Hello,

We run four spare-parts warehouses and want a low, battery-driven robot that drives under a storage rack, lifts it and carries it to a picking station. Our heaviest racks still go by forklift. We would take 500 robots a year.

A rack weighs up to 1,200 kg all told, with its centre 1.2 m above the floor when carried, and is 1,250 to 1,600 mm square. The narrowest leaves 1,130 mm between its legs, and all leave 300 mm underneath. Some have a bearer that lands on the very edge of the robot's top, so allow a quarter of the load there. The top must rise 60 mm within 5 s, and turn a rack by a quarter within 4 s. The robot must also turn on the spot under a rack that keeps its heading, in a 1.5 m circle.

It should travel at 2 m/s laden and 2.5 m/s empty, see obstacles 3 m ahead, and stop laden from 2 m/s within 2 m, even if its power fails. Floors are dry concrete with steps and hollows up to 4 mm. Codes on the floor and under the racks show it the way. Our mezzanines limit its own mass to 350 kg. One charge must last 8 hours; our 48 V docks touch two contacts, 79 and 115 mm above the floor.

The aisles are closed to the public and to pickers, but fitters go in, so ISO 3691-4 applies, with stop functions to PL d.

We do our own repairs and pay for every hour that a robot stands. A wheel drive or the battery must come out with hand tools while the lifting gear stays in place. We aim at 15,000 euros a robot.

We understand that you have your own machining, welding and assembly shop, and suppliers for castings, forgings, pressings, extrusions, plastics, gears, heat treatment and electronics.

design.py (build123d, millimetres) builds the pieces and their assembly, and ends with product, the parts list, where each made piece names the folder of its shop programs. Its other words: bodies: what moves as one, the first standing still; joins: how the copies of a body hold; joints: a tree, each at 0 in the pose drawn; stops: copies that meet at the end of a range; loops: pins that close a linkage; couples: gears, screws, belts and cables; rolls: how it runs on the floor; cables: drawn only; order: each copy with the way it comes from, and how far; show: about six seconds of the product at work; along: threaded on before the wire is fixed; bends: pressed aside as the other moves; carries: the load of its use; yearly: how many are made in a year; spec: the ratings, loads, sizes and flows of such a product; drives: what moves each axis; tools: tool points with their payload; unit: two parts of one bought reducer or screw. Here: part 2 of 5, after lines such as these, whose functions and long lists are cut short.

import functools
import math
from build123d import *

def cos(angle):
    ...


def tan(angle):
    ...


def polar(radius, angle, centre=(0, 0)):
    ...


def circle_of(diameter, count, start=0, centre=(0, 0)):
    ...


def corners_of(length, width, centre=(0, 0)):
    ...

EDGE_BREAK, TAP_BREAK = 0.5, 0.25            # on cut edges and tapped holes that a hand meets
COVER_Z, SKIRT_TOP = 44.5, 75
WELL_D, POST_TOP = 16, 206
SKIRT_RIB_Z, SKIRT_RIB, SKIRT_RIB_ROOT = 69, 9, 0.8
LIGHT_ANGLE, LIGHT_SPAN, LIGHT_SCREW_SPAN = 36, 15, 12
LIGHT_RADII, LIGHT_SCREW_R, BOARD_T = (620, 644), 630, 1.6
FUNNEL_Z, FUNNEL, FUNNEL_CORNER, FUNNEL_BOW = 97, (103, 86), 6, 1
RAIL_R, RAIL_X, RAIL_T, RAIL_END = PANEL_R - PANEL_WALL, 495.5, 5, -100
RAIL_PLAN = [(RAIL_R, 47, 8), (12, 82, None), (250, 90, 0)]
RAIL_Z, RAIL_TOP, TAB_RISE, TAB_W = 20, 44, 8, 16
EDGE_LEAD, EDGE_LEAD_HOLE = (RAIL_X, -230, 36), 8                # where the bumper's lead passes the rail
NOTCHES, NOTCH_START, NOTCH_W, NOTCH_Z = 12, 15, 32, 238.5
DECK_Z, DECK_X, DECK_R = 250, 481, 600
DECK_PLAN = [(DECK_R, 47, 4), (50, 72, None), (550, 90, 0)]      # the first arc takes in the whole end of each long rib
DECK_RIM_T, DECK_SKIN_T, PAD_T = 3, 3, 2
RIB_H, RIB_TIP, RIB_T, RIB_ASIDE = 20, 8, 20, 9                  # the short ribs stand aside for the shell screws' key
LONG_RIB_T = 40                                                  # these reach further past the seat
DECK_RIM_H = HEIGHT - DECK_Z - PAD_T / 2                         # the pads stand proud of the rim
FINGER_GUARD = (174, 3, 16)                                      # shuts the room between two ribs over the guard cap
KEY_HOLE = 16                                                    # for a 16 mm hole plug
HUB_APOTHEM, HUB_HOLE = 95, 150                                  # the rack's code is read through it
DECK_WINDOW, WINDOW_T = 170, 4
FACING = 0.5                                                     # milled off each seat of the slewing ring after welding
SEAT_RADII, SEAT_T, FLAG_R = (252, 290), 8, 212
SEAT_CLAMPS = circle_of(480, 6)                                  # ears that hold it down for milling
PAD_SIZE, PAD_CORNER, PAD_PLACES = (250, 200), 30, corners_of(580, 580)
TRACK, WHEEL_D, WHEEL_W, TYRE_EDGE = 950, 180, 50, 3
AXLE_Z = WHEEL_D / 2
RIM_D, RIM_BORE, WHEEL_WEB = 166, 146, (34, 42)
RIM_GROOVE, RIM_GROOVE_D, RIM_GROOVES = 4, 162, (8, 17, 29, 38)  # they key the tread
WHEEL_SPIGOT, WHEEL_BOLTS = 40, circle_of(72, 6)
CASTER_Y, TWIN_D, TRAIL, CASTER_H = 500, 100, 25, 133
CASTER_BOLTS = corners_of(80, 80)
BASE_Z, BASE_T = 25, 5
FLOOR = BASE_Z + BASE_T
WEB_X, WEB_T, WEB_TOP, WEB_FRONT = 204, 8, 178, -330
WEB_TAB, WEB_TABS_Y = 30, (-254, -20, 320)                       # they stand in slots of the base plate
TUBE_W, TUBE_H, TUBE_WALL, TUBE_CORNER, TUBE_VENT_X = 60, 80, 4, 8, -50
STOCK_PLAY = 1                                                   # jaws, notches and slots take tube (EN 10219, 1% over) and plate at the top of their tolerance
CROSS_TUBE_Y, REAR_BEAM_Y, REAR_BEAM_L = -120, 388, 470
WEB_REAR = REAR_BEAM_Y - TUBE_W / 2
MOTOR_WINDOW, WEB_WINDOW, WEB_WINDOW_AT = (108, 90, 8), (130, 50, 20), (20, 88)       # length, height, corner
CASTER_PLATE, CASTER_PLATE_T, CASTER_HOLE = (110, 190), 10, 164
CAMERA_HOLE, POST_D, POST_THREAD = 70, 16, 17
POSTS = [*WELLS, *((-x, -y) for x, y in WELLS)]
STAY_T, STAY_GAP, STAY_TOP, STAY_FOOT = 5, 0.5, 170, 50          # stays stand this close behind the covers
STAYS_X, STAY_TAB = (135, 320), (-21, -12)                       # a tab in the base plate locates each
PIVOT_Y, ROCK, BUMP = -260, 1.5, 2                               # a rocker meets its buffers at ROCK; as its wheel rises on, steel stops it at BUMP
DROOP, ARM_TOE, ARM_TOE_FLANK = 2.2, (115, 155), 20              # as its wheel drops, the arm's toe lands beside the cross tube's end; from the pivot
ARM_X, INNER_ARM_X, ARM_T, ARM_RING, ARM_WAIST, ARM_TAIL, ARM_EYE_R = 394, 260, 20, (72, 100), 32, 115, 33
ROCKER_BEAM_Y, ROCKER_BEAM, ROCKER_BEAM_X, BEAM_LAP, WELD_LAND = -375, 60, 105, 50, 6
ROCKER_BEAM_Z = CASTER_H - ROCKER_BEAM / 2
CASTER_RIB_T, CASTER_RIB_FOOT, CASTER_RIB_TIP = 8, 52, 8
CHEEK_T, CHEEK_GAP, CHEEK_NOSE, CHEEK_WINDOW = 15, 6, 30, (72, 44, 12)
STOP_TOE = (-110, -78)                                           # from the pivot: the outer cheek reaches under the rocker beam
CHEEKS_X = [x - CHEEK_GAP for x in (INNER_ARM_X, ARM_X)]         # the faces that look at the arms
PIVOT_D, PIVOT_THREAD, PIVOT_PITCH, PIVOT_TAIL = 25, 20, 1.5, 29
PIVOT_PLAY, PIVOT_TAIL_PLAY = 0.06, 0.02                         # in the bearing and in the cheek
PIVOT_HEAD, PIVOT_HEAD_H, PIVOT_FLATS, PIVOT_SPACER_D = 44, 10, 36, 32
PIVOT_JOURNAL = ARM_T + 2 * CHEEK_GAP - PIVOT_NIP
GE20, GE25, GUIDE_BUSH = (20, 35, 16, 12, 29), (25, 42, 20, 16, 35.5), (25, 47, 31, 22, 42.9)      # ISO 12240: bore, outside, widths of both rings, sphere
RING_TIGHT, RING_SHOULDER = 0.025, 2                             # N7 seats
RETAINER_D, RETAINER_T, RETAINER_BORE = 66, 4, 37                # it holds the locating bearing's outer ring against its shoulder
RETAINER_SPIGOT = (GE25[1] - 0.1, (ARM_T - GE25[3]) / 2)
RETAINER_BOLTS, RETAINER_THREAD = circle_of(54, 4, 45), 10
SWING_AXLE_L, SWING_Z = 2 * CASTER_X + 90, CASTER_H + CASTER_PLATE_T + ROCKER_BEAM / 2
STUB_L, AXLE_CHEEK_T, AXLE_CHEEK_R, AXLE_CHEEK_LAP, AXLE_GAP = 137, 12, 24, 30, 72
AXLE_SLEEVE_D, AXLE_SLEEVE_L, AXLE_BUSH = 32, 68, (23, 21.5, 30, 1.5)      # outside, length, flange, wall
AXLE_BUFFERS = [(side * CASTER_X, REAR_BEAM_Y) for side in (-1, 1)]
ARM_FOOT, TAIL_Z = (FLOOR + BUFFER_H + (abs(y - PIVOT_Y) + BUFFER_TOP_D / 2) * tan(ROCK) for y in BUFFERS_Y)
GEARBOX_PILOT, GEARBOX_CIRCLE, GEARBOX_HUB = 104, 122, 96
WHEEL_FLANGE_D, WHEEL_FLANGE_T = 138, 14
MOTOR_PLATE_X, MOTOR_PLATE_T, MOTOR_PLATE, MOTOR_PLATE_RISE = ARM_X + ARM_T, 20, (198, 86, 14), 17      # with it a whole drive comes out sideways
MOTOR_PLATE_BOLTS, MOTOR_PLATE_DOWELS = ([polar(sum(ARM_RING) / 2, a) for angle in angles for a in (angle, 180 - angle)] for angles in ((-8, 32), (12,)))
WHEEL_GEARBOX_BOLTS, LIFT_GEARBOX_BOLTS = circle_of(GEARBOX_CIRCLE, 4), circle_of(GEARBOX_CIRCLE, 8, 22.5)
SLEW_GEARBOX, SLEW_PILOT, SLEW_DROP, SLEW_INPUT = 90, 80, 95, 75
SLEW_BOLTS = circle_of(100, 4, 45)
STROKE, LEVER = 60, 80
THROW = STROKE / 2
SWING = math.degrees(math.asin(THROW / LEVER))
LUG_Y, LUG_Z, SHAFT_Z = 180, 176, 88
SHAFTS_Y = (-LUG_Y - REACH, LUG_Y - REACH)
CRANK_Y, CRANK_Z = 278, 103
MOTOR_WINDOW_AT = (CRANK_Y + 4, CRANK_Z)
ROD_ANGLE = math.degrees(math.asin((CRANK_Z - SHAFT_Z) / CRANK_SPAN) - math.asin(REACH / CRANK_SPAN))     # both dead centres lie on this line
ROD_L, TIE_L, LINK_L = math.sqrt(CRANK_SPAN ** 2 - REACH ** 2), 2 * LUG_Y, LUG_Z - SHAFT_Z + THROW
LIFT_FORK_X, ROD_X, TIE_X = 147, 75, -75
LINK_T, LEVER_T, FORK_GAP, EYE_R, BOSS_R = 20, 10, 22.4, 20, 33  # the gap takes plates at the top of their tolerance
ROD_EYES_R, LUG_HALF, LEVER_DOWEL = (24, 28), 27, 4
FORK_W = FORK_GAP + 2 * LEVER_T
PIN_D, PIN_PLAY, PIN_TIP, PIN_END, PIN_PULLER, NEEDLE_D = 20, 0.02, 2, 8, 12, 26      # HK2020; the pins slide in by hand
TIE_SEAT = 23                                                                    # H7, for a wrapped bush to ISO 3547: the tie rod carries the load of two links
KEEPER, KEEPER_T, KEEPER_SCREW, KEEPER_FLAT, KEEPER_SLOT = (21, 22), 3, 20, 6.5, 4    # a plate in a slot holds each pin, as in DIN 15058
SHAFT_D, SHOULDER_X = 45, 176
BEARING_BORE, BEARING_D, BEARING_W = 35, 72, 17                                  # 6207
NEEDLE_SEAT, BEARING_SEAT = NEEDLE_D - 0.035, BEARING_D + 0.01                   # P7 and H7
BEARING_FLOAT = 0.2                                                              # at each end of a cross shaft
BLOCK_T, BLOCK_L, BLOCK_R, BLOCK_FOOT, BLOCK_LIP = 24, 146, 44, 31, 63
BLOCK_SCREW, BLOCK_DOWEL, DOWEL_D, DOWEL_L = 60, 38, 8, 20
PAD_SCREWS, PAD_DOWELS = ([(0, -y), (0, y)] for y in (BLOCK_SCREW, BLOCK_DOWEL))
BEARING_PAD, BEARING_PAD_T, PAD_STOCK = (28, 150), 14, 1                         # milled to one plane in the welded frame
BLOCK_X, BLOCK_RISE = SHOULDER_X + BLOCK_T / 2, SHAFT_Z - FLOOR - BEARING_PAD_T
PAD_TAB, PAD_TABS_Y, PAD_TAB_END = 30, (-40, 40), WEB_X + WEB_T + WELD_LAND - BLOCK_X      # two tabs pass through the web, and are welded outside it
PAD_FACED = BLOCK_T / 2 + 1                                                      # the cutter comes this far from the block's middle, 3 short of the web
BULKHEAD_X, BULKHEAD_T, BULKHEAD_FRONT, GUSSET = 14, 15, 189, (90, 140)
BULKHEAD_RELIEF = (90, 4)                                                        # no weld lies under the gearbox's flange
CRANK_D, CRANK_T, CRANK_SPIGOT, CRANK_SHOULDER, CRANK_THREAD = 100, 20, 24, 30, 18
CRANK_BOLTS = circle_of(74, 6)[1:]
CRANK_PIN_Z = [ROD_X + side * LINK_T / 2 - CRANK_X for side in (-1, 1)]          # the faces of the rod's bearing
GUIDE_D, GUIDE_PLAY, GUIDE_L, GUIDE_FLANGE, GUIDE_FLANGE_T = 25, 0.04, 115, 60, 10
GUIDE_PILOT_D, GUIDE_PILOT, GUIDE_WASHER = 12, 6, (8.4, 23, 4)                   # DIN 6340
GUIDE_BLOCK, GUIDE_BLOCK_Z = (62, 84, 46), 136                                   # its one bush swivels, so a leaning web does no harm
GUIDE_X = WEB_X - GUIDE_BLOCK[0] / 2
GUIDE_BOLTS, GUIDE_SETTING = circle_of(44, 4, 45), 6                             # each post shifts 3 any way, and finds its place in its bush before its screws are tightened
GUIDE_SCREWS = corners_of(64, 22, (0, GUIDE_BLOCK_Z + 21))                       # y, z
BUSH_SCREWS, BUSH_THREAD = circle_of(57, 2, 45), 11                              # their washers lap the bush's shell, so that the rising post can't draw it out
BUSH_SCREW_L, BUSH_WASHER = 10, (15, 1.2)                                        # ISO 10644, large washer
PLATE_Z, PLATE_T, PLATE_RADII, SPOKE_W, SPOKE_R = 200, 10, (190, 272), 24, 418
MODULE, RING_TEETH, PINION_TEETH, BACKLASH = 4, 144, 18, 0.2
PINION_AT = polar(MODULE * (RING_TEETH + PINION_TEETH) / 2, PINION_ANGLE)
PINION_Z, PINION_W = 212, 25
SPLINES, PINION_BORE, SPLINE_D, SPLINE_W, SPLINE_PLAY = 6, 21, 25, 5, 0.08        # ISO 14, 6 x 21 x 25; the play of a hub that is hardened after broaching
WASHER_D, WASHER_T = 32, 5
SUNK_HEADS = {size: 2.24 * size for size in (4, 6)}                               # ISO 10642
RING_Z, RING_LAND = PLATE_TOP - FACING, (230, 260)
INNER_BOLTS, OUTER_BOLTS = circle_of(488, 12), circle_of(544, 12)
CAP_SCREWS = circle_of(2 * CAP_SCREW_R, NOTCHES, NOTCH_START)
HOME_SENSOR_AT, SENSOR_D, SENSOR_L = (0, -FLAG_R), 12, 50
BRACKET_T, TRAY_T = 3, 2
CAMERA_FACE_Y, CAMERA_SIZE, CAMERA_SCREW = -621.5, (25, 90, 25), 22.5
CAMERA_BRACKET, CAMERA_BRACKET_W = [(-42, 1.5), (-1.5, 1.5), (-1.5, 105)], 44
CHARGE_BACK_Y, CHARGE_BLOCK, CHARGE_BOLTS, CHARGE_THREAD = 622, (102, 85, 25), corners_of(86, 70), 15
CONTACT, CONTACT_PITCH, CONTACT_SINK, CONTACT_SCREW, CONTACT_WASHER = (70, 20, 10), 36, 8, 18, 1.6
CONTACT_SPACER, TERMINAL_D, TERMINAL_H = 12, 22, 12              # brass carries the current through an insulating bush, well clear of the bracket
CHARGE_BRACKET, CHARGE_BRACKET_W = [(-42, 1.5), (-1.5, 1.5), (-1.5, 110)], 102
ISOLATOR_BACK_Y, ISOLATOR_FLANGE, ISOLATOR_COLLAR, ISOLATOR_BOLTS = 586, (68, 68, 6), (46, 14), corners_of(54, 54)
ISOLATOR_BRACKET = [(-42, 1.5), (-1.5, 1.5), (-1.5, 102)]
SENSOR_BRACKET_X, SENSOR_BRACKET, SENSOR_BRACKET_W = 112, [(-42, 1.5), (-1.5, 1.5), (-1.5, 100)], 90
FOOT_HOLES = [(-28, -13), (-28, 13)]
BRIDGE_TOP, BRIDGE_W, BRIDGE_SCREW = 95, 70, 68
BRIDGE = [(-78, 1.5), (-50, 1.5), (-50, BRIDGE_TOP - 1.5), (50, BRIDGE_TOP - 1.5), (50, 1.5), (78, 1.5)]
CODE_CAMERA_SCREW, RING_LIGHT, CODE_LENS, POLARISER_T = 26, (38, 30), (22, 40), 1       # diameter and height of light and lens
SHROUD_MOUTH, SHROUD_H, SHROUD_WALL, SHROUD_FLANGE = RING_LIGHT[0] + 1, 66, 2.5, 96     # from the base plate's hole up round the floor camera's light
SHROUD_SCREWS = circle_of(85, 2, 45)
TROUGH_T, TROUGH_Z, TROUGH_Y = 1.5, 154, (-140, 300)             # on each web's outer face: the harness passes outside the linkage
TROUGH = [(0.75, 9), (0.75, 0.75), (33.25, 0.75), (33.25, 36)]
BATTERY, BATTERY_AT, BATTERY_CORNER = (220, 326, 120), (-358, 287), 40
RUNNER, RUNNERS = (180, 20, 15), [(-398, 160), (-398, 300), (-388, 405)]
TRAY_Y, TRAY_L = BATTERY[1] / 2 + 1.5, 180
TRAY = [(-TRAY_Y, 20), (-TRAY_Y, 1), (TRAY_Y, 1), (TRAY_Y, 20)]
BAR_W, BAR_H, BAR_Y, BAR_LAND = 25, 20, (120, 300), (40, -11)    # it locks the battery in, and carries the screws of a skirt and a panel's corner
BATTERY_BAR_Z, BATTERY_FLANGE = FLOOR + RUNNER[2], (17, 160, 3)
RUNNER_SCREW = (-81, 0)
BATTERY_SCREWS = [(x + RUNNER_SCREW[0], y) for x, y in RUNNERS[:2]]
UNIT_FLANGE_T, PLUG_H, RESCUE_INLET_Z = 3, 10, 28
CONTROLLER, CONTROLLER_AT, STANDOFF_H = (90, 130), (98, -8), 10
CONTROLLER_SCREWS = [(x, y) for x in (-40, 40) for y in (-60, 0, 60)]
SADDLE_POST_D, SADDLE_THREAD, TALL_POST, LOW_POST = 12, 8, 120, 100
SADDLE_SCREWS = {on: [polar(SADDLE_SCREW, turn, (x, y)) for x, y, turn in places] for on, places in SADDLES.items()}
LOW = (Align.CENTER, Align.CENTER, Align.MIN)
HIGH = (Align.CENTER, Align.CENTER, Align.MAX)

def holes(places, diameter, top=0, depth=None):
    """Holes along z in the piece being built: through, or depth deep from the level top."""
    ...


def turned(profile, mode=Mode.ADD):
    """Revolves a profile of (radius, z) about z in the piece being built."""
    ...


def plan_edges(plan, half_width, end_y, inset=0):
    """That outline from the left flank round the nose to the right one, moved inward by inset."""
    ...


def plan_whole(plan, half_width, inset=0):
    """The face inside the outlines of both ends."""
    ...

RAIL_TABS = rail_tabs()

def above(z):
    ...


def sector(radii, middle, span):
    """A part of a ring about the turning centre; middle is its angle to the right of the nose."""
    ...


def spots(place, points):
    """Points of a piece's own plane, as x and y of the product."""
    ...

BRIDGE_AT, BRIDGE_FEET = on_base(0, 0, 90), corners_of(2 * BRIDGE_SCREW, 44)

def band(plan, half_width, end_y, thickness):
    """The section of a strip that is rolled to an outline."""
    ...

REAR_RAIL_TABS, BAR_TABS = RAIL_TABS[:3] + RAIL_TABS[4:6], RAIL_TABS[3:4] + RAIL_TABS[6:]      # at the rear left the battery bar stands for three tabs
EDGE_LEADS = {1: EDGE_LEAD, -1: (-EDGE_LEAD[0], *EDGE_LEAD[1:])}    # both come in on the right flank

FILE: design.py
def rail(tabs, lead):
    with BuildPart() as strip:
        extrude(band(RAIL_PLAN, RAIL_X, RAIL_END, RAIL_T).moved(Pos(0, 0, RAIL_Z)), 60, dir=(0, 0, 1))
        chamfer([edge for edge in strip.faces().sort_by(Axis.Z)[0].edges() if (edge @ 0.5).Y < RAIL_END - 1], EDGE_BREAK)
        add(above(RAIL_TOP) - [tab * Pos(0, TAB_RISE) * Box(TAB_W, 50, 20, align=(Align.CENTER, Align.MAX, Align.CENTER), mode=Mode.PRIVATE) for tab in tabs], mode=Mode.SUBTRACT)
        with Locations(*tabs):
            Cylinder(5 / 2, 12, mode=Mode.SUBTRACT)
        with Locations(Plane(lead, z_dir=(1, 0, 0))):
            Cylinder(EDGE_LEAD_HOLE / 2, 12, mode=Mode.SUBTRACT)
    return strip.part


def make_rim_rail():
    return rail(RAIL_TABS, EDGE_LEADS[1])


def make_rear_rail():
    return rail(REAR_RAIL_TABS, EDGE_LEADS[-1])


def make_web():
    """Drawn in y and z of the product, like the other upright plates. Cross tube and bearing pads are set against the fronts of their notches."""
    with BuildPart() as web:
        with BuildSketch():
            Polygon((WEB_FRONT, FLOOR), (WEB_REAR, FLOOR), (WEB_REAR, FLOOR + TUBE_H), (WEB_REAR - 15, WEB_TOP), (-50, WEB_TOP), (-110, 150), (-190, 150), (WEB_FRONT, 90), align=None)
            with Locations(*[(y, FLOOR) for y in WEB_TABS_Y]):
                Rectangle(WEB_TAB, BASE_T - 1, align=(Align.CENTER, Align.MAX))
            with Locations((CROSS_TUBE_Y - TUBE_W / 2, FLOOR)):
                Rectangle(TUBE_W + STOCK_PLAY, TUBE_H + STOCK_PLAY, align=Align.MIN, mode=Mode.SUBTRACT)
            with Locations(*[(shaft + y - PAD_TAB / 2, FLOOR) for shaft in SHAFTS_Y for y in PAD_TABS_Y]):
                Rectangle(PAD_TAB + STOCK_PLAY, BEARING_PAD_T + PAD_STOCK + STOCK_PLAY, align=Align.MIN, mode=Mode.SUBTRACT)
            with Locations(MOTOR_WINDOW_AT):                                      # the lift motor stands in the left one
                RectangleRounded(*MOTOR_WINDOW, mode=Mode.SUBTRACT)
            with Locations(WEB_WINDOW_AT):
                RectangleRounded(*WEB_WINDOW, mode=Mode.SUBTRACT)
        extrude(amount=WEB_T)
        holes(GUIDE_SCREWS, 8)
    return web.part


TUBE_TAPS = {"cross tube": {4: [(x, 0) for x, _ in SADDLE_SCREWS["cross tube"]]},
             "rear beam": {4: [(x, y - REAR_BEAM_Y) for x, y in SADDLE_SCREWS["rear beam"]], 5: [(x, 0) for x, _ in AXLE_BUFFERS]}}


def box_tube(width, height, length, taps=None):
    with BuildPart() as tube:
        with BuildSketch(Plane.YZ):
            RectangleRounded(width, height, TUBE_CORNER)
            RectangleRounded(width - 2 * TUBE_WALL, height - 2 * TUBE_WALL, TUBE_CORNER - TUBE_WALL, mode=Mode.SUBTRACT)
        extrude(amount=length / 2, both=True)
        holes([(TUBE_VENT_X, 0)], 6, height, height)                              # vent for welding
        for size, places in (taps or {}).items():
            holes(places, size, height, height)
    return tube.part


def make_cross_tube():
    return box_tube(TUBE_W, TUBE_H, 2 * CHEEKS_X[1], TUBE_TAPS["cross tube"])


def make_rear_beam():
    return box_tube(TUBE_W, TUBE_H, REAR_BEAM_L, TUBE_TAPS["rear beam"])


def make_rocker_beam():
    return box_tube(ROCKER_BEAM, ROCKER_BEAM, ARM_X - ROCKER_BEAM_X)


def make_axle_stub():
    return box_tube(TUBE_W, TUBE_H, STUB_L)


def make_swing_axle():
    with BuildPart() as tube:
        add(box_tube(ROCKER_BEAM, ROCKER_BEAM, SWING_AXLE_L))
        with Locations(Plane.XZ):
            Cylinder(AXLE_SLEEVE_D / 2 + 0.1, ROCKER_BEAM, mode=Mode.SUBTRACT)
    return tube.part


def make_axle_sleeve():
    with BuildPart() as sleeve:
        Cylinder(AXLE_SLEEVE_D / 2, AXLE_SLEEVE_L, align=LOW)
        holes([(0, 0)], AXLE_BUSH[0])
    return sleeve.part


def make_axle_cheek():
    """Drawn about the swing axle's pin; it straddles the stub."""
    seat, slot, leg = FLOOR + TUBE_H - SWING_Z, (TUBE_W + STOCK_PLAY) / 2, TUBE_W / 2 + 10
    foot = seat - AXLE_CHEEK_LAP
    with BuildPart() as cheek:
        with BuildSketch():
            with BuildLine():
                ThreePointArc(polar(AXLE_CHEEK_R, 15), (0, AXLE_CHEEK_R), polar(AXLE_CHEEK_R, 165))
                Polyline(polar(AXLE_CHEEK_R, 165), (-leg, seat), (-leg, foot), (-slot, foot), (-slot, seat), (slot, seat), (slot, foot), (leg, foot), (leg, seat), polar(AXLE_CHEEK_R, 15))
            make_face()
        extrude(amount=AXLE_CHEEK_T)
        holes([(0, 0)], PIN_D)
        holes([(0, -KEEPER_SCREW)], 6)
    return cheek.part


def pivot_cheek(nose):
    """Drawn about the pivot; it stands on the base plate, butts against the cross tube and hooks over it."""
    foot, tube, seat = FLOOR - AXLE_Z, CROSS_TUBE_Y - TUBE_W / 2 - PIVOT_Y, FLOOR + TUBE_H + STOCK_PLAY - AXLE_Z
    hook = tube + TUBE_W - TUBE_CORNER
    with BuildPart() as cheek:
        with BuildSketch():
            Polygon((nose[-1][0], foot), (tube, foot), (tube, seat), (hook, seat), (hook, seat + 8), (tube - 10, seat + 20), (-CHEEK_NOSE / 2, CHEEK_NOSE), *nose, align=None)
            with Locations((tube - CHEEK_WINDOW[0] / 2 - 12, foot + CHEEK_WINDOW[1] / 2 + 18)):
                RectangleRounded(*CHEEK_WINDOW, mode=Mode.SUBTRACT)
        extrude(amount=CHEEK_T)
        holes([(0, 0)], PIVOT_THREAD)
    return cheek.part


def make_pivot_cheek():
    return pivot_cheek([(-CHEEK_NOSE, CHEEK_NOSE / 2)])


def make_stop_cheek():
    """The rocker beam lands flat on its toe before the tyre can reach the shells."""
    underside = ROCKER_BEAM_Z - ROCKER_BEAM / 2 - AXLE_Z
    return pivot_cheek([(y, underside / cos(BUMP) + y * tan(BUMP)) for y in STOP_TOE[::-1]])


def make_caster_rib():
    """Drawn from the top of the rocker beam's front face; its lower edge clears the swivelling wheels."""
    reach, top = CASTER_Y + CASTER_PLATE[0] / 2 - 12 + ROCKER_BEAM_Y - ROCKER_BEAM / 2, CASTER_PLATE_T / 2
    with BuildPart() as plate:
        with BuildSketch():
            Polygon((0, -CASTER_RIB_FOOT), (0, top), (-reach, top), (-reach, -CASTER_RIB_TIP), align=None)
        extrude(amount=CASTER_RIB_T)
    return plate.part


def make_battery_runner():
    with BuildPart() as bar:
        Box(*RUNNER, align=LOW)
        holes([RUNNER_SCREW], 6)
    return bar.part


BAR_SCREWS = [(-x, -y) for x, y in BATTERY_SCREWS]
BAR_TAPS, BAR_THREAD = [Plane(Pos(0, 0, -BATTERY_BAR_Z) * tab.location) for tab in BAR_TABS], 10


def bar_outline():
    """Drawn like the rear rail, with a land for the skirt and one for the panel; its end reaches into the battery's cut corner."""
    inside, corner = RAIL_X - BAR_W, BATTERY_AT[1] + BATTERY[1] / 2 - BATTERY_CORNER
    land, end = spots(BAR_TABS[0].location, [(along, 0) for along in BAR_LAND])
    with BuildSketch() as outline:
        Polygon((inside, -BAR_Y[0]), (inside, -corner), (inside + corner + end[1], end[1]), end, land, (RAIL_X, -BAR_Y[1]), (RAIL_X, -BAR_Y[0]), align=None)
    return outline.sketch


def make_battery_bar():
    with BuildPart() as bar:
        extrude(bar_outline(), BAR_H, dir=(0, 0, 1))
        holes(BAR_SCREWS, 6.6)
        with Locations(*[tap.offset(1) for tap in BAR_TAPS]):
            Cylinder(5 / 2, BAR_THREAD + 1, align=HIGH, mode=Mode.SUBTRACT)
            Cylinder(4.2 / 2, BAR_THREAD + 4, align=HIGH, mode=Mode.SUBTRACT)
    return bar.part


def make_caster_plate():
    width, length = CASTER_PLATE
    with BuildPart() as plate:
        with BuildSketch():
            with Locations((0, width / 2 - length / 2)):
                RectangleRounded(width, length, 12)
        extrude(amount=CASTER_PLATE_T)
        holes(CASTER_BOLTS, 9)
    return plate.part


def bearing_pad_outline():
    """Drawn about the bearing block's middle; the web is at +x."""
    with BuildSketch() as outline:
        with Locations((BLOCK_T / 2, 0)):
            RectangleRounded(*BEARING_PAD, 2, align=(Align.MAX, Align.CENTER))
        with Locations(*[(0, y) for y in PAD_TABS_Y]):
            Rectangle(PAD_TAB_END, PAD_TAB, align=(Align.MIN, Align.CENTER))
    return outline.sketch


def make_bearing_pad():
    with BuildPart() as pad:
        extrude(bearing_pad_outline(), BEARING_PAD_T + PAD_STOCK)
        with Locations((PAD_FACED, 0, BEARING_PAD_T)):
            Box(2 * BEARING_PAD[0], BEARING_PAD[1], PAD_STOCK, align=(Align.MAX, Align.CENTER, Align.MIN), mode=Mode.SUBTRACT)
        holes(PAD_SCREWS, 12)
        holes(PAD_DOWELS, DOWEL_D)
    return pad.part


def make_bulkhead():
    """Carries the lift gearbox, and hooks over the rear beam; drawn about the gearbox's axis."""
    front, foot, top, beam, beam_top = BULKHEAD_FRONT - CRANK_Y, FLOOR - CRANK_Z, WEB_TOP - CRANK_Z, WEB_REAR - CRANK_Y, FLOOR + TUBE_H + STOCK_PLAY - CRANK_Z
    with BuildPart() as plate:
        with BuildSketch():
            Polygon((front, foot), (beam, foot), (beam, beam_top), (beam + 50, beam_top), (beam + 50, beam_top + 20), (beam - 5, top), (front, top), align=None)
            with Locations((0, foot)):
                Rectangle(BULKHEAD_RELIEF[0], 2 * BULKHEAD_RELIEF[1], mode=Mode.SUBTRACT)
        extrude(amount=BULKHEAD_T)
        holes([(0, 0)], GEARBOX_PILOT)
        holes(LIFT_GEARBOX_BOLTS, 9)
    return plate.part


def make_gusset():
    run, rise = GUSSET
    with BuildPart() as gusset:
        with BuildSketch():
            Polygon((-10, 0), (0, 10), (0, rise), (-12, rise), (-run, 12), (-run, 0), align=None)
        extrude(amount=WEB_T)
    return gusset.part


def stay(outline):
    """Drawn from the edge that backs a cover, with x outward and y up from the base plate."""
    with BuildPart() as plate:
        with BuildSketch():
            Polygon(*outline, align=None)
        extrude(amount=STAY_T)
    return plate.part


def make_panel_stay():
    top = STAY_TOP - FLOOR
    return stay([(-STAY_FOOT, 0), (STAY_TAB[0], 0), (STAY_TAB[0], -BASE_T), (STAY_TAB[1], -BASE_T), (STAY_TAB[1], 25), (0, 40), (0, top), (-12, top)])


def make_flank_stay():
    """Its foot runs up to the rail; the notch above clears the skirt's rib."""
    top, toe, rail_top = SKIRT_TOP - FLOOR + 11, 1 + STAY_GAP - RAIL_T - 0.5, RAIL_TOP - FLOOR
    return stay([(STAY_TAB[0], -BASE_T), (STAY_TAB[1], -BASE_T), (STAY_TAB[1], 0), (toe, 0), (toe, rail_top), (-SKIRT_RIB, rail_top + 5),
                 (-SKIRT_RIB, top - 12), (0, top - 9), (0, top), (STAY_TAB[0], top)])


def saddle_post(length):
    """Its foot stands in a hole of the base plate."""
    with BuildPart() as post:
        turned(solid_of([(SADDLE_POST_D / 2, -BASE_T), (SADDLE_POST_D / 2, length)]))
        holes([(0, 0)], 4, length, SADDLE_THREAD)
        holes([(0, 0)], 3.3, length, SADDLE_THREAD + 3)
    return post.part


def make_tall_post():
    return saddle_post(TALL_POST)


def make_low_post():
    return saddle_post(LOW_POST)


def make_shell_post():
    with BuildPart() as post:
        Cylinder(POST_D / 2, POST_TOP - FLOOR, align=LOW)
        for diameter, depth in ((6, POST_THREAD), (5, POST_THREAD + 4)):
            holes([(0, 0)], diameter, POST_TOP - FLOOR, depth)
            holes([(0, 0)], diameter, depth, depth)
    return post.part


def ring_seat(at, bearing, thickness):
    """A seat with lead-in and shoulder for a spherical bearing's outer ring, in the middle of the plate being built."""
    _, outside, _, width, _ = bearing
    holes([at], outside - 2 * RING_SHOULDER)
    holes([at], outside - RING_TIGHT, thickness, (thickness + width) / 2)
    with Locations((*at, thickness)):
        Cone((outside - RING_TIGHT) / 2, (outside - RING_TIGHT) / 2 + 0.5, 0.5, align=HIGH, mode=Mode.SUBTRACT)


RETAINER_TAPS = [(PIVOT_Y + u, v) for u, v in RETAINER_BOLTS]


def make_rocker_arm():
    """Drawn about the wheel's axis; the gearmotor passes through its arch, and its toe lands flat on the base plate."""
    window, ring = ARM_RING
    nose, top = ROCKER_BEAM_Y - ROCKER_BEAM / 2 - WELD_LAND, CASTER_H + WELD_LAND - AXLE_Z
    foot, tail = ARM_FOOT - AXLE_Z, TAIL_Z - AXLE_Z
    toe = [(PIVOT_Y + y, (FLOOR - AXLE_Z) / cos(DROOP) + y * tan(DROOP)) for y in ARM_TOE]
    with BuildPart() as arm:
        with BuildSketch():
            with BuildLine():
                Polyline(polar(ring, 150), (-ring - 40, ARM_WAIST), (PIVOT_Y, ARM_EYE_R + 3), (nose + ROCKER_BEAM + 2 * WELD_LAND, top), (nose, top), (nose, foot),
                         (toe[0][0] - ARM_TOE_FLANK, foot), *toe, (toe[1][0] + ARM_TOE_FLANK, foot), (0, foot), (0, tail), (ARM_TAIL, tail), (ARM_TAIL, tail + 20), polar(ring, 20))
                ThreePointArc(polar(ring, 20), (0, ring), polar(ring, 150))
            make_face()
            Circle(window, mode=Mode.SUBTRACT)
        extrude(amount=ARM_T)
        ring_seat((PIVOT_Y, 0), GE25, ARM_T)
        holes(RETAINER_TAPS, 4, ARM_T, RETAINER_THREAD)
        holes(RETAINER_TAPS, 3.3, ARM_T, RETAINER_THREAD + 3)
        holes(MOTOR_PLATE_BOLTS, 10)
        holes(MOTOR_PLATE_DOWELS, DOWEL_D)
    return arm.part


RETAINER_PROFILE = [(RETAINER_SPIGOT[0] / 2 - 0.3, -RETAINER_SPIGOT[1]), (RETAINER_SPIGOT[0] / 2, 0.3 - RETAINER_SPIGOT[1]), (RETAINER_SPIGOT[0] / 2, 0), (RETAINER_D / 2, 0), (RETAINER_D / 2, RETAINER_T)]


def make_bearing_retainer():
    """Its flange lies on the rocker arm at z = 0, and its spigot on the bearing's outer ring."""
    with BuildPart() as retainer:
        turned(solid_of(RETAINER_PROFILE))
        holes([(0, 0)], RETAINER_BORE)
        with Locations(*[(x, y, RETAINER_T) for x, y in RETAINER_BOLTS]):
            CounterSinkHole(4.5 / 2, SUNK_HEADS[4] / 2, counter_sink_angle=90)
    return retainer.part


def make_inner_arm():
    """Drawn about the pivot; its jaws lap the rocker beam, and the upper one lies on it."""
    back, high = ROCKER_BEAM_Y + ROCKER_BEAM / 2 - PIVOT_Y, ROCKER_BEAM_Z + ROCKER_BEAM / 2 - AXLE_Z
    low = high - ROCKER_BEAM - STOCK_PLAY
    with BuildPart() as arm:
        with BuildSketch():
            with BuildLine():
                ThreePointArc((0, -ARM_EYE_R), (ARM_EYE_R, 0), polar(ARM_EYE_R, 75))
                Polyline(polar(ARM_EYE_R, 75), (back, high + 10), (back - BEAM_LAP, high + 8), (back - BEAM_LAP, high), (back, high), (back, low),
                         (back - BEAM_LAP, low), (back - BEAM_LAP, low - 8), (0, -ARM_EYE_R))
            make_face()
        extrude(amount=ARM_T)
        ring_seat((0, 0), GE25, ARM_T)
    return arm.part

def motor_plate_outline():
    with BuildSketch() as outline:
        with Locations((0, MOTOR_PLATE_RISE)):
            RectangleRounded(*MOTOR_PLATE)
        Circle(WHEEL_FLANGE_D / 2 + 1)
        fillet([v for v in outline.vertices() if abs(math.hypot(v.X, v.Y) - WHEEL_FLANGE_D / 2 - 1) < 0.01 and abs(v.Y) > 1], 10)
    return outline.sketch


def make_motor_plate():
    """The gearbox's flange and the rocker arm lie on z = 0."""
    with BuildPart() as plate:
        extrude(motor_plate_outline(), MOTOR_PLATE_T)
        holes([(0, 0)], GEARBOX_PILOT)
        Cone(GEARBOX_PILOT / 2 + 0.5, GEARBOX_PILOT / 2, 0.5, align=LOW, mode=Mode.SUBTRACT)
        holes(WHEEL_GEARBOX_BOLTS, 8)
        holes(MOTOR_PLATE_BOLTS, 11)
        holes(MOTOR_PLATE_DOWELS, DOWEL_D + 0.02)
    return plate.part


PIVOT_TAIL_R, PIVOT_R = (PIVOT_THREAD - PIVOT_TAIL_PLAY) / 2, (PIVOT_D - PIVOT_PLAY) / 2
PIVOT_PROFILE = [(PIVOT_TAIL_R - 1.2, -PIVOT_TAIL), (PIVOT_TAIL_R, 1.2 - PIVOT_TAIL), (PIVOT_TAIL_R, 0), (PIVOT_R - 0.3, 0), (PIVOT_R, 0.3),
                 (PIVOT_R, PIVOT_JOURNAL), (PIVOT_HEAD / 2, PIVOT_JOURNAL), (PIVOT_HEAD / 2, PIVOT_JOURNAL + PIVOT_HEAD_H)]
PIVOT_THREAD_END = 4 - CHEEK_T


def groove(floor_d, z, width):
    """A groove round the piece being built, from z upward."""
    turned([(floor_d / 2, z), (floor_d / 2 + 5, z), (floor_d / 2 + 5, z + width), (floor_d / 2, z + width)], Mode.SUBTRACT)


def solid_of(profile):
    """Closes an outer profile along the axis."""
    return [(0, profile[0][1]), *profile, (0, profile[-1][1])]


def make_pivot_pin():
    with BuildPart() as pin:
        turned(solid_of(PIVOT_PROFILE))
        with Locations(*[(0, side * (PIVOT_FLATS / 2 + 5), PIVOT_JOURNAL + 3) for side in (-1, 1)]):
            Box(PIVOT_HEAD, 10, PIVOT_HEAD_H, align=LOW, mode=Mode.SUBTRACT)
    return pin.part


def make_wheel_hub():
    inner, outer = WHEEL_WEB
    with BuildPart() as hub:
        turned([(WHEEL_SPIGOT / 2 + 1, inner), (RIM_BORE / 2, inner), (RIM_BORE / 2, 1), (RIM_BORE / 2 + 1, 0), (RIM_D / 2, 0), (RIM_D / 2, WHEEL_W),
                (RIM_BORE / 2 + 1, WHEEL_W), (RIM_BORE / 2, WHEEL_W - 1), (RIM_BORE / 2, outer), (WHEEL_SPIGOT / 2 + EDGE_BREAK, outer), (WHEEL_SPIGOT / 2, outer - EDGE_BREAK),
                (WHEEL_SPIGOT / 2, inner + 1)])
        for z in RIM_GROOVES:
            groove(RIM_GROOVE_D, z, RIM_GROOVE)
        holes(WHEEL_BOLTS, 9)
    return hub.part


def make_tyre():
    with BuildPart() as tyre:
        Cylinder(WHEEL_D / 2, WHEEL_W, align=LOW)
        fillet(tyre.edges().filter_by(GeomType.CIRCLE), TYRE_EDGE)
        holes([(0, 0)], RIM_D)
        for z in RIM_GROOVES:
            turned([(RIM_GROOVE_D / 2, z), (RIM_D / 2, z), (RIM_D / 2, z + RIM_GROOVE), (RIM_GROOVE_D / 2, z + RIM_GROOVE)])
    return tyre.part


# ======== Lift ========

JOURNAL_R, SHAFT_END = BEARING_BORE / 2 + 0.005, SHOULDER_X + BEARING_W + 2
SHAFT_PROFILE = [(JOURNAL_R - 1, SHAFT_END), (JOURNAL_R, SHAFT_END - 1), (JOURNAL_R, SHOULDER_X), (SHAFT_D / 2 - 1, SHOULDER_X), (SHAFT_D / 2, SHOULDER_X - 1)]


FORKS = [(-LIFT_FORK_X, -SWING), (LIFT_FORK_X, -SWING), (TIE_X, 90 - SWING), (ROD_X, ROD_ANGLE + 90 - SWING)]      # x, angle; the last on the rear shaft only
LEVER_SIDES, DOWEL_FLOOR_R = (-FORK_W / 2, FORK_GAP / 2), BOSS_R - DOWEL_L
SHAFT_DOWELS = [Plane((*polar(DOWEL_FLOOR_R, turn + 180), x + offset + LEVER_T / 2), z_dir=(*polar(1, turn + 180), 0)) for x, turn in FORKS for offset in LEVER_SIDES]


def make_cross_shaft():
    """A radial dowel sets each lever's place and angle for welding."""
    with BuildPart() as shaft:
        turned(solid_of([*((r, -z) for r, z in SHAFT_PROFILE), *reversed(SHAFT_PROFILE)]))
        with Locations(*[plane.offset(-1) for plane in SHAFT_DOWELS]):
            Cylinder(LEVER_DOWEL / 2, DOWEL_L, align=LOW, mode=Mode.SUBTRACT)
    return shaft.part


def two_eyes(first_r, second_r, length):
    """Two round ends and the flanks that touch both."""
    flank = math.degrees(math.acos((first_r - second_r) / length))
    with BuildSketch() as outline:
        with BuildLine():
            ThreePointArc(polar(first_r, flank), (-first_r, 0), polar(first_r, -flank))
            ThreePointArc(polar(second_r, flank, (length, 0)), (length + second_r, 0), polar(second_r, -flank, (length, 0)))
            for side in (-1, 1):
                Line(polar(first_r, side * flank), polar(second_r, side * flank, (length, 0)))
        make_face()
    return outline.sketch


def make_lever():
    with BuildPart() as lever:
        extrude(two_eyes(BOSS_R, EYE_R, LEVER), LEVER_T, dir=(0, 0, 1))
        holes([(0, 0)], SHAFT_D + 0.2)
        holes([(LEVER, 0)], PIN_D)
        holes([(LEVER - KEEPER_SCREW, 0)], 6)
        with Locations(Plane((0, 0, LEVER_T / 2), z_dir=(-1, 0, 0))):
            Cylinder(LEVER_DOWEL / 2, BOSS_R + 1, align=LOW, mode=Mode.SUBTRACT)
    return lever.part


def bore(at, diameter, top, lead=0.5):
    """A through bore with a lead-in at its top, in the piece being built."""
    holes([at], diameter)
    with Locations((*at, top)):
        Cone(diameter / 2, diameter / 2 + lead, lead, align=HIGH, mode=Mode.SUBTRACT)


def link(length, seat):
    with BuildPart() as bar:
        with BuildSketch():
            SlotCenterPoint((length / 2, 0), (length, 0), 2 * EYE_R)
        extrude(amount=LINK_T)
        for x in (0, length):
            bore((x, 0), seat, LINK_T)
    return bar.part


def make_lift_link():
    return link(LINK_L, NEEDLE_SEAT)


def make_tie_rod():
    return link(TIE_L, TIE_SEAT)


def make_connecting_rod():
    """Its spherical bearings take up any skew between crank and shaft."""
    with BuildPart() as rod:
        extrude(two_eyes(*ROD_EYES_R, ROD_L), LINK_T, dir=(0, 0, 1))
        ring_seat((0, 0), GE20, LINK_T)
        ring_seat((ROD_L, 0), GE25, LINK_T)
    return rod.part


PIN_R, AXLE_GRIP = (PIN_D - PIN_PLAY) / 2, AXLE_GAP + 2 * AXLE_CHEEK_T


def pin_profile(grip):
    """The keeper plate lies on z = 0; the long taper finds the eyes."""
    return [(PIN_R - 0.8, -grip - PIN_TIP), (PIN_R, -grip), (PIN_R, PIN_END - 0.5), (PIN_R - 0.5, PIN_END)]


def kept_pin(grip):
    """It has a slot for its keeper plate, and a thread for a puller."""
    with BuildPart() as pin:
        turned(solid_of(pin_profile(grip)))
        with Locations((KEEPER_FLAT, 0, KEEPER_T / 2)):
            Box(PIN_D, PIN_D, KEEPER_SLOT, align=(Align.MIN, Align.CENTER, Align.CENTER), mode=Mode.SUBTRACT)
        holes([(0, 0)], 6, PIN_END, PIN_PULLER)
        holes([(0, 0)], 5, PIN_END, PIN_PULLER + 3)
    return pin.part


def make_link_pin():
    return kept_pin(FORK_W)


def make_axle_pin():
    return kept_pin(AXLE_GRIP)


def make_keeper_plate():
    """Drawn about the pin that it keeps."""
    with BuildPart() as plate:
        with BuildSketch():
            with Locations((KEEPER_FLAT + 0.1 + KEEPER[0] / 2, 0)):
                RectangleRounded(*KEEPER, 2)
            with Locations((KEEPER_SCREW, 0)):
                Circle(6.6 / 2, mode=Mode.SUBTRACT)
        extrude(amount=KEEPER_T)
    return plate.part


CRANK_COUNTERBORE, CRANK_PIN_D, CRANK_PIN_END = (18, 10.5), GE25[0] - 0.02, CRANK_PIN_Z[1] - 0.5


def make_crank():
    """Disc and pin are one piece; the end washer clamps the rod's bearing against the pin's shoulder."""
    with BuildPart() as crank:
        Cylinder(CRANK_D / 2, CRANK_T, align=LOW)
        chamfer(crank.edges().filter_by(GeomType.CIRCLE).sort_by(Axis.Z)[0], 1)
        with Locations((THROW, 0)):
            Cylinder(CRANK_SHOULDER / 2, CRANK_PIN_Z[0], align=LOW)
            Cylinder(CRANK_PIN_D / 2, CRANK_PIN_END, align=LOW)
        chamfer(crank.edges().sort_by(Axis.Z)[-1], 0.5)
        holes([(0, 0)], CRANK_SPIGOT)
        holes([(THROW, 0)], 6, CRANK_PIN_END, CRANK_THREAD)
        holes([(THROW, 0)], 5, CRANK_PIN_END, CRANK_THREAD + 3)
        holes(CRANK_BOLTS, 11)
        holes(CRANK_BOLTS, CRANK_COUNTERBORE[0], CRANK_T, CRANK_COUNTERBORE[1])
    return crank.part


def bearing_block_outline():
    with BuildSketch() as outline:
        with Locations((0, -BLOCK_RISE)):
            Rectangle(BLOCK_L, BLOCK_FOOT, align=(Align.CENTER, Align.MIN))
            Rectangle(2 * BLOCK_R, BLOCK_RISE, align=(Align.CENTER, Align.MIN))
        Circle(BLOCK_R)
        fillet([v for v in outline.vertices() if abs(abs(v.X) - BLOCK_R) < 0.01 and abs(v.Y - BLOCK_FOOT + BLOCK_RISE) < 0.01], 6.5)
        with Locations((0, -BLOCK_RISE)):
            Rectangle(BLOCK_L, 10, align=(Align.CENTER, Align.MAX), mode=Mode.SUBTRACT)
    return outline.sketch


def make_bearing_block():
    """The bearing goes in from z = BLOCK_T; the foot is at -y."""
    with BuildPart() as block:
        extrude(bearing_block_outline(), BLOCK_T)
        holes([(0, 0)], BLOCK_LIP)
        holes([(0, 0)], BEARING_SEAT, BLOCK_T, BEARING_W + BEARING_FLOAT)
        with Locations((0, 0, BLOCK_T)):
            Cone(BEARING_SEAT / 2, BEARING_SEAT / 2 + 0.8, 0.8, align=HIGH, mode=Mode.SUBTRACT)
        for offset, diameter, depth in ((BLOCK_SCREW, 13.5, BLOCK_FOOT), (BLOCK_DOWEL, DOWEL_D, 11)):
            with Locations(*[Plane((side * offset, -BLOCK_RISE, BLOCK_T / 2), z_dir=(0, 1, 0)) for side in (-1, 1)]):
                Cylinder(diameter / 2, depth, align=LOW, mode=Mode.SUBTRACT)
    return block.part


def make_guide_block():
    with BuildPart() as block:
        Box(*GUIDE_BLOCK, align=LOW)
        holes([(0, 0)], GUIDE_BUSH[1] - 2 * RING_SHOULDER)
        with Locations((0, 0, GUIDE_BLOCK[2])):
            Cylinder((GUIDE_BUSH[1] - RING_TIGHT) / 2, GUIDE_BUSH[3], align=HIGH, mode=Mode.SUBTRACT)
            Cone((GUIDE_BUSH[1] - RING_TIGHT) / 2, (GUIDE_BUSH[1] - RING_TIGHT) / 2 + 0.5, 0.5, align=HIGH, mode=Mode.SUBTRACT)
        with Locations(*[Plane((0, y, z - GUIDE_BLOCK_Z), z_dir=(1, 0, 0)) for y, z in GUIDE_SCREWS]):
            Cylinder(9 / 2, GUIDE_BLOCK[0], mode=Mode.SUBTRACT)
        holes(BUSH_SCREWS, 5, GUIDE_BLOCK[2], BUSH_THREAD)
        holes(BUSH_SCREWS, 4.2, GUIDE_BLOCK[2], BUSH_THREAD + 3)
    return block.part


GUIDE_R = (GUIDE_D - GUIDE_PLAY) / 2
GUIDE_PROFILE = [(GUIDE_R - 1, -GUIDE_L), (GUIDE_R, 3 - GUIDE_L), (GUIDE_R, -GUIDE_FLANGE_T), (GUIDE_FLANGE / 2, -GUIDE_FLANGE_T), (GUIDE_FLANGE / 2, 0),
                 (GUIDE_PILOT_D / 2, 0), (GUIDE_PILOT_D / 2, GUIDE_PILOT - 1), (GUIDE_PILOT_D / 2 - 1, GUIDE_PILOT)]


def make_guide_post():
    with BuildPart() as post:
        turned(solid_of(GUIDE_PROFILE))
        holes(GUIDE_BOLTS, 8)
    return post.part


GUIDES = [(-GUIDE_X, 0), (GUIDE_X, 0)]
GUIDE_FLANGE_SCREWS = [(x + u, y + v) for x, y in GUIDES for u, v in GUIDE_BOLTS]
SLEW_SCREWS = [(PINION_AT[0] + u, PINION_AT[1] + v) for u, v in SLEW_BOLTS]


def make_lift_plate():
    inner, outer = PLATE_RADII
    with BuildPart() as plate:
        with BuildSketch():
            Circle(outer)
            with PolarLocations(SPOKE_R / 2, NOTCHES, NOTCH_START):
                RectangleRounded(SPOKE_R, SPOKE_W, 5)
            with Locations(PINION_AT):
                RectangleRounded(116, 116, 20)
            Circle(inner, mode=Mode.SUBTRACT)
            with Locations(*[(math.copysign(inner, x), y) for x, y in GUIDES]):
                SlotOverall(2 * (inner - GUIDE_X + 36), 72)
        extrude(amount=PLATE_T)
        holes(GUIDES, GUIDE_PILOT_D + GUIDE_SETTING)
        holes([PINION_AT], SLEW_PILOT + 0.2)
        holes([HOME_SENSOR_AT], SENSOR_D + 0.5)
        holes(GUIDE_FLANGE_SCREWS, 8 + GUIDE_SETTING)
        with BuildSketch(Plane.XY.offset(PLATE_T)):               # the slewing ring's land
            Circle(RING_LAND[1])
            Circle(RING_LAND[0], mode=Mode.SUBTRACT)
        extrude(amount=-FACING, mode=Mode.SUBTRACT)
        holes(INNER_BOLTS, 8)
        holes(CAP_SCREWS, 5)
        with Locations(*[(x, y, PLATE_T) for x, y in SLEW_SCREWS]):
            CounterSinkHole(6.6 / 2, SUNK_HEADS[6] / 2, counter_sink_angle=90)
    return plate.part


def make_lift_lug():
    rise = PLATE_Z - LUG_Z
    with BuildPart() as lug:
        with BuildSketch():
            with BuildLine():
                ThreePointArc(polar(EYE_R, 245), (0, -EYE_R), polar(EYE_R, -65))
                Polyline(polar(EYE_R, -65), (LUG_HALF, -9), (LUG_HALF, rise), (-LUG_HALF, rise), (-LUG_HALF, -9), polar(EYE_R, 245))
            make_face()
        extrude(amount=LEVER_T)
        holes([(0, 0)], PIN_D)
        holes([(-KEEPER_SCREW, 0)], 6)
    return lug.part


# ======== Slewing drive and deck ========

def gear_outline(teeth):
    """Involute teeth of 20 degrees, the first one on +x."""
    pitch = MODULE * teeth / 2
    base, root, tip = pitch * cos(20), pitch - 1.25 * MODULE, pitch + MODULE
    involute = lambda r: math.degrees(math.sqrt((r / base) ** 2 - 1) - math.acos(base / r))
    half = lambda r: math.degrees((math.pi * MODULE / 2 - BACKLASH) / 2 / pitch) + involute(pitch) - involute(max(r, base))
    start = max(base, root)
    radii = [start + (tip - start) * f for f in ((0, 0.15, 0.35, 0.65, 1) if base > root else (0, 0.5, 1))]
    edges = []
    for k in range(teeth):
        a, step = 360 * k / teeth, 360 / teeth
        for side in (-1, 1):
            flank = [polar(r, a + side * half(r)) for r in radii]
            edges += [Edge.make_three_point_arc(*flank[i:i + 3]) for i in range(0, len(flank) - 1, 2)]
            if base > root:
                edges.append(Edge.make_line(polar(root, a + side * half(root)), flank[0]))
        edges.append(Edge.make_three_point_arc(*(polar(tip, a + side * half(tip)) for side in (-1, 0, 1))))
        edges.append(Edge.make_three_point_arc(polar(root, a + half(root)), polar(root, a + step / 2), polar(root, a + step - half(root))))
    return Face(Wire(edges))


def make_pinion():
    with BuildPart() as pinion:
        with BuildSketch() as teeth:
            add(gear_outline(PINION_TEETH))
            fillet([v for v in teeth.vertices() if math.hypot(v.X, v.Y) < MODULE * (PINION_TEETH / 2 - 1.2)], 0.46 * MODULE)
        extrude(amount=PINION_W)
        holes([(0, 0)], PINION_BORE)
        with PolarLocations(0, SPLINES // 2, angular_range=180):
            Box(SPLINE_D + 0.4, SPLINE_W + SPLINE_PLAY, PINION_W, align=LOW, mode=Mode.SUBTRACT)
    return pinion.part


def make_pinion_washer():
    with BuildPart() as washer:
        Cylinder(WASHER_D / 2, WASHER_T, align=LOW)
        with Locations((0, 0, WASHER_T)):
            CounterSinkHole(6.6 / 2, SUNK_HEADS[6] / 2, counter_sink_angle=90)
    return washer.part


def make_deck_rim():
    with BuildPart() as rim:
        extrude(band(DECK_PLAN, DECK_X, 0, DECK_RIM_T), DECK_RIM_H, dir=(0, 0, 1))
        fillet([edge for edge in rim.faces().filter_by(Axis.Z).edges() if (edge @ 0.5).Y < -1], EDGE_BREAK)      # round-edged flat bar
    return rim.part


KEY_HOLES = [*OUTER_BOLTS, *POSTS, *SEAT_CLAMPS]                  # over the screws of the deck and of both shells, and for the milling fixture's pillars


def make_deck_plate():
    with BuildPart() as plate:
        extrude(plan_whole(DECK_PLAN, DECK_X, DECK_RIM_T), DECK_SKIN_T, dir=(0, 0, 1))
        holes([(0, 0)], DECK_WINDOW + 2)
        holes(KEY_HOLES, KEY_HOLE)
    return plate.part


def rib_length(angle, width, aside=0):
    """From the hub to where the rib's nearer corner meets the rim; angle is to the right of the nose."""
    rim = Wire(plan_edges(DECK_PLAN, DECK_X, 0, DECK_RIM_T))
    flanks = [Axis((*polar(side * width / 2 + aside, angle), 0), (*polar(1, angle - 90), 0)) for side in (-1, 1)]
    reached = [max((Vector(*p) - flank.position).dot(flank.direction) for edge in rim.edges() for p in edge.find_intersection_points(flank)) for flank in flanks]
    return min(reached) - HUB_APOTHEM


def rib(length, width):
    """It reaches the rim, and tapers beyond the seat, so that the loaded deck stays clear of the guard cap."""
    with BuildPart() as plate:
        with BuildSketch():
            Polygon((0, 0), (SEAT_RADII[1] - HUB_APOTHEM, 0), (length, RIB_H - RIB_TIP), (length, RIB_H), (0, RIB_H), align=None)
        extrude(amount=width)
    return plate.part


def make_short_rib():
    return rib(rib_length(90 - NOTCH_START, RIB_T, -RIB_ASIDE), RIB_T)


def make_long_rib():
    return rib(rib_length(NOTCH_START, LONG_RIB_T), LONG_RIB_T)


def make_finger_guard():
    with BuildPart() as strip:
        Box(*FINGER_GUARD)
    return strip.part


def make_deck_hub():
    with BuildPart() as hub:                                      # one flat for each rib
        with BuildSketch():
            RegularPolygon(HUB_APOTHEM, NOTCHES, major_radius=False)
            Circle(HUB_HOLE / 2, mode=Mode.SUBTRACT)
        extrude(amount=RIB_H)
    return hub.part


def make_deck_seat():
    with BuildPart() as seat:                                     # its tongue is the home sensor's flag
        with BuildSketch():
            Circle(SEAT_RADII[1])
            Circle(SEAT_RADII[0], mode=Mode.SUBTRACT)
            with Locations((0, -FLAG_R - 25)):
                SlotCenterToCenter(50, 20, rotation=90)
            with PolarLocations(SEAT_RADII[0], len(SEAT_CLAMPS)):
                SlotCenterToCenter(24, 24)
        extrude(amount=SEAT_T)
        holes(OUTER_BOLTS, 9)
        holes(SEAT_CLAMPS, 8)
        with BuildSketch():                                       # the slewing ring's land
            Circle(SEAT_RADII[1] + 1)
            Circle(SEAT_RADII[0] - 1, mode=Mode.SUBTRACT)
        extrude(amount=FACING, mode=Mode.SUBTRACT)
    return seat.part


def make_deck_window():
    with BuildPart() as pane:                                     # keeps dust and fingers from the rack camera
        Cylinder(DECK_WINDOW / 2, WINDOW_T, align=LOW)
    return pane.part


def make_grip_pad():
    with BuildPart() as pad:
        with BuildSketch():
            RectangleRounded(*PAD_SIZE, PAD_CORNER)
        extrude(amount=PAD_T)
    return pad.part


# ======== Brackets, contacts and boards ========
# A bracket's holes are (leg, x or z along it, y, diameter).

FOOT = [(0, x, y, 5.5) for x, y in FOOT_HOLES]
DEAD_CENTRES = [polar(THROW, ROD_ANGLE + turn, (CRANK_Y, CRANK_Z)) for turn in (0, 180)]
CONTACT_SCREWS = corners_of(2 * CONTACT_SCREW, CONTACT_PITCH)
CAMERA_BRACKET_HOLES = [*FOOT, *((1, FUNNEL_Z - FLOOR + k * CAMERA_SCREW, 0, 3.4) for k in (-1, 1)), (1, FUNNEL_Z - FLOOR, 0, 16)]
CHARGE_BRACKET_HOLES = [*FOOT, *((1, FUNNEL_Z - FLOOR + v, u, 5.5) for u, v in CHARGE_BOLTS), *((1, FUNNEL_Z - FLOOR + v, u, TERMINAL_D + 0.5) for u, v in CONTACT_SCREWS)]
ISOLATOR_BRACKET_HOLES = [*((0, x, y, 5.5) for x, y in FOOT_HOLES), (1, FUNNEL_Z - FLOOR, 0, ISOLATOR_COLLAR[0] + 0.5)]
ISOLATOR_TAPS = [(1, FUNNEL_Z - FLOOR + v, u, 5) for u, v in ISOLATOR_BOLTS]
SENSOR_BRACKET_HOLES = [*FOOT, *((1, z - FLOOR, CRANK_Y - y, SENSOR_D + 0.5) for y, z in DEAD_CENTRES)]
BRIDGE_TAPS = circle_of(2 * CODE_CAMERA_SCREW, 4)
BRIDGE_HOLES = [(0 if x < 0 else 4, x, y, 5.5) for x, y in BRIDGE_FEET]


def folded(line, thickness, width, pierced=()):
    """A strip folded along its middle line, with an inner radius of one thickness."""
    with BuildPart() as strip:
        with BuildSketch(Plane.XZ):
            with BuildLine():
                FilletPolyline(*line, radius=1.5 * thickness)
            trace(line_width=thickness)
        extrude(amount=width / 2, both=True)
        for leg, along, y, diameter in pierced:
            (x0, z0), (x1, _) = line[leg:leg + 2]
            with Locations(Plane((x0, y, along), z_dir=(1, 0, 0)) if x0 == x1 else Plane((along, y, z0))):
                Cylinder(diameter / 2, thickness, mode=Mode.SUBTRACT)
    return strip.part


def make_camera_bracket():
    return folded(CAMERA_BRACKET, BRACKET_T, CAMERA_BRACKET_W, CAMERA_BRACKET_HOLES)


def make_charge_bracket():
    return folded(CHARGE_BRACKET, BRACKET_T, CHARGE_BRACKET_W, CHARGE_BRACKET_HOLES)


def make_sensor_bracket():
    return folded(SENSOR_BRACKET, BRACKET_T, SENSOR_BRACKET_W, SENSOR_BRACKET_HOLES)


def make_camera_bridge():
    return folded(BRIDGE, BRACKET_T, BRIDGE_W, [*BRIDGE_HOLES, *((2, x, y, 3) for x, y in BRIDGE_TAPS)])


def shroud_hollow():
    """It flares into the flange's underside, so that the wall stays even round the corner."""
    with BuildPart() as hollow:
        Cylinder(SHROUD_FLANGE / 2, 1, align=HIGH)
        Cone(CAMERA_HOLE / 2, SHROUD_MOUTH / 2, SHROUD_H, align=LOW)
        fillet(hollow.edges().group_by(Axis.Z)[2].sort_by(SortBy.LENGTH)[0], 1.5 * SHROUD_WALL)
    return hollow.part


def make_camera_shroud():
    """An open cone: the floor camera's light meets no pane, and dust and fingers stay outside the robot."""
    with BuildPart() as shroud:
        Cone(SHROUD_FLANGE / 2, SHROUD_FLANGE / 2 - UNIT_FLANGE_T * tan(2), UNIT_FLANGE_T, align=LOW)
        Cone(CAMERA_HOLE / 2 + SHROUD_WALL, SHROUD_MOUTH / 2 + SHROUD_WALL, SHROUD_H, align=LOW)
        fillet(shroud.edges(Select.NEW), SHROUD_WALL / 2)
        add(shroud_hollow(), mode=Mode.SUBTRACT)
        holes(SHROUD_SCREWS, 4.5)
    return shroud.part


def make_battery_tray():
    return folded(TRAY, TRAY_T, TRAY_L)


def make_isolator_bracket():
    return folded(ISOLATOR_BRACKET, BRACKET_T, ISOLATOR_FLANGE[0], ISOLATOR_BRACKET_HOLES + ISOLATOR_TAPS)


def make_cable_trough():
    return folded(TROUGH, TROUGH_T, TROUGH_Y[1] - TROUGH_Y[0])


CONTACT_ROWS, CONTACT_CORNER = [(0, -CONTACT_PITCH / 2), (0, CONTACT_PITCH / 2)], 6


def make_charge_block():
    with BuildPart() as block:
        with BuildSketch():
            RectangleRounded(*CHARGE_BLOCK[:2], FUNNEL_CORNER)
        extrude(amount=CHARGE_BLOCK[2])
        with BuildSketch(Plane.XY.offset(CHARGE_BLOCK[2])):
            with Locations(*CONTACT_ROWS):
                RectangleRounded(CONTACT[0] + 0.6, CONTACT[1] + 0.6, CONTACT_CORNER)
        extrude(amount=-CONTACT_SINK, mode=Mode.SUBTRACT)
        holes(CONTACT_SCREWS, CONTACT_SPACER + 0.5)
        holes(CHARGE_BOLTS, 5, CHARGE_THREAD, CHARGE_THREAD)
        holes(CHARGE_BOLTS, 4.2, CHARGE_THREAD + 4, CHARGE_THREAD + 4)
    return block.part


def make_charge_contact():
    with BuildPart() as contact:
        with BuildSketch():
            RectangleRounded(*CONTACT[:2], CONTACT_CORNER)
        extrude(amount=CONTACT[2])
        holes([(-CONTACT_SCREW, 0), (CONTACT_SCREW, 0)], 6)
    return contact.part


def make_controller_board():
    with BuildPart() as board:
        with BuildSketch():
            RectangleRounded(*CONTROLLER, 3)
        extrude(amount=BOARD_T)
        holes(CONTROLLER_SCREWS, 3.2)
    return board.part


LIGHT_BOARD_SCREWS = [polar(LIGHT_SCREW_R, k * LIGHT_SCREW_SPAN / 2 - 90, (0, LIGHT_SCREW_R)) for k in (-1, 1)]


def make_light_board():
    with BuildPart() as board:
        extrude(sector(LIGHT_RADII, 0, LIGHT_SPAN).moved(Pos(0, LIGHT_SCREW_R)), BOARD_T, dir=(0, 0, 1))
        holes(LIGHT_BOARD_SCREWS, 3.2)
    return board.part


# ======== Bought parts ========

CAP_HEADS = {3: (5.5, 2.5), 4: (7, 3), 5: (8.5, 4), 6: (10, 5), 8: (13, 6), 10: (16, 8), 12: (18, 10)}      # ISO 4762: head, key
PAN_HEADS = {2.9: (5.5, 2.4), 5: (9.5, 3.7)}                                                                # ISO 7045, ISO 7049
SUNK_KEYS = {4: (2.5, 1.5), 6: (4, 2.6)}                                                                    # ISO 10642: key, depth
PITCHES = {3: 0.5, 4: 0.7, 5: 0.8, 6: 1, 8: 1.25, 10: 1.5, 12: 1.75}


def shank(size, length):
    return [(0, -length), (size * 0.4, -length), (size / 2, size * 0.1 - length)]


def socket(key, top, depth):
    with BuildSketch(Plane.XY.offset(top)) as hexagon:
        RegularPolygon(key / 2, 6, major_radius=False)
    extrude(hexagon.sketch, -depth, mode=Mode.SUBTRACT)


@functools.cache
def make_cap_screw(size, length):
    head, key = CAP_HEADS[size]
    with BuildPart() as screw:
        turned([*shank(size, length), (size / 2, 0), (head / 2, 0), (head / 2, 0.9 * size), (0.45 * head, size), (0, size)])
        socket(key, size, 0.55 * size)
    return screw.part


@functools.cache
def make_sunk_screw(size, length):
    head, (key, depth) = SUNK_HEADS[size], SUNK_KEYS[size]
    with BuildPart() as screw:
        turned([*shank(size, length), (size / 2, (size - head) / 2), (head / 2, 0), (0, 0)])
        socket(key, 0, depth)
    return screw.part


@functools.cache
def make_pan_screw(size, length):
    head, height = PAN_HEADS[size]
    tip = shank(size, length) if size == 5 else [(0, -length), (0.3, -length), (size / 2, 2.3 - length)]
    with BuildPart() as screw:
        turned([*tip, (size / 2, 0), (head / 2, 0), (head / 2, 0.45 * height), (0.44 * head, 0.78 * height), (0.3 * head, height), (0, height)])
        with BuildSketch(Plane.XY.offset(height)):
            Rectangle(head / 2, head / 9)
            Rectangle(head / 9, head / 2)
        extrude(amount=-0.6 * height, mode=Mode.SUBTRACT)
    return screw.part


def make_bush_screw():
    """Its captive washer lies on z = 0."""
    diameter, thickness = BUSH_WASHER
    with BuildPart() as screw:
        Cylinder(diameter / 2, thickness, align=LOW)
        with Locations((0, 0, thickness)):
            add(make_pan_screw(5, BUSH_SCREW_L))
    return screw.part


def make_standoff(size, length, flats, stud):
    with BuildPart() as standoff:
        with BuildSketch():
            RegularPolygon(flats / 2, 6, major_radius=False)
        extrude(amount=length)
        Cylinder(size / 2, stud, align=HIGH)
        holes([(0, 0)], size, length, 2 * size)
    return standoff.part


def make_nut(size, flats, height):
    with BuildPart() as nut:
        with BuildSketch():
            RegularPolygon(flats / 2, 6, major_radius=False)
            Circle(size / 2, mode=Mode.SUBTRACT)
        extrude(amount=height)
    return nut.part


def make_contact_washer():
    with BuildPart() as washer:
        turned([(3.2, 0), (9, 0), (9, CONTACT_WASHER), (3.2, CONTACT_WASHER)])
    return washer.part
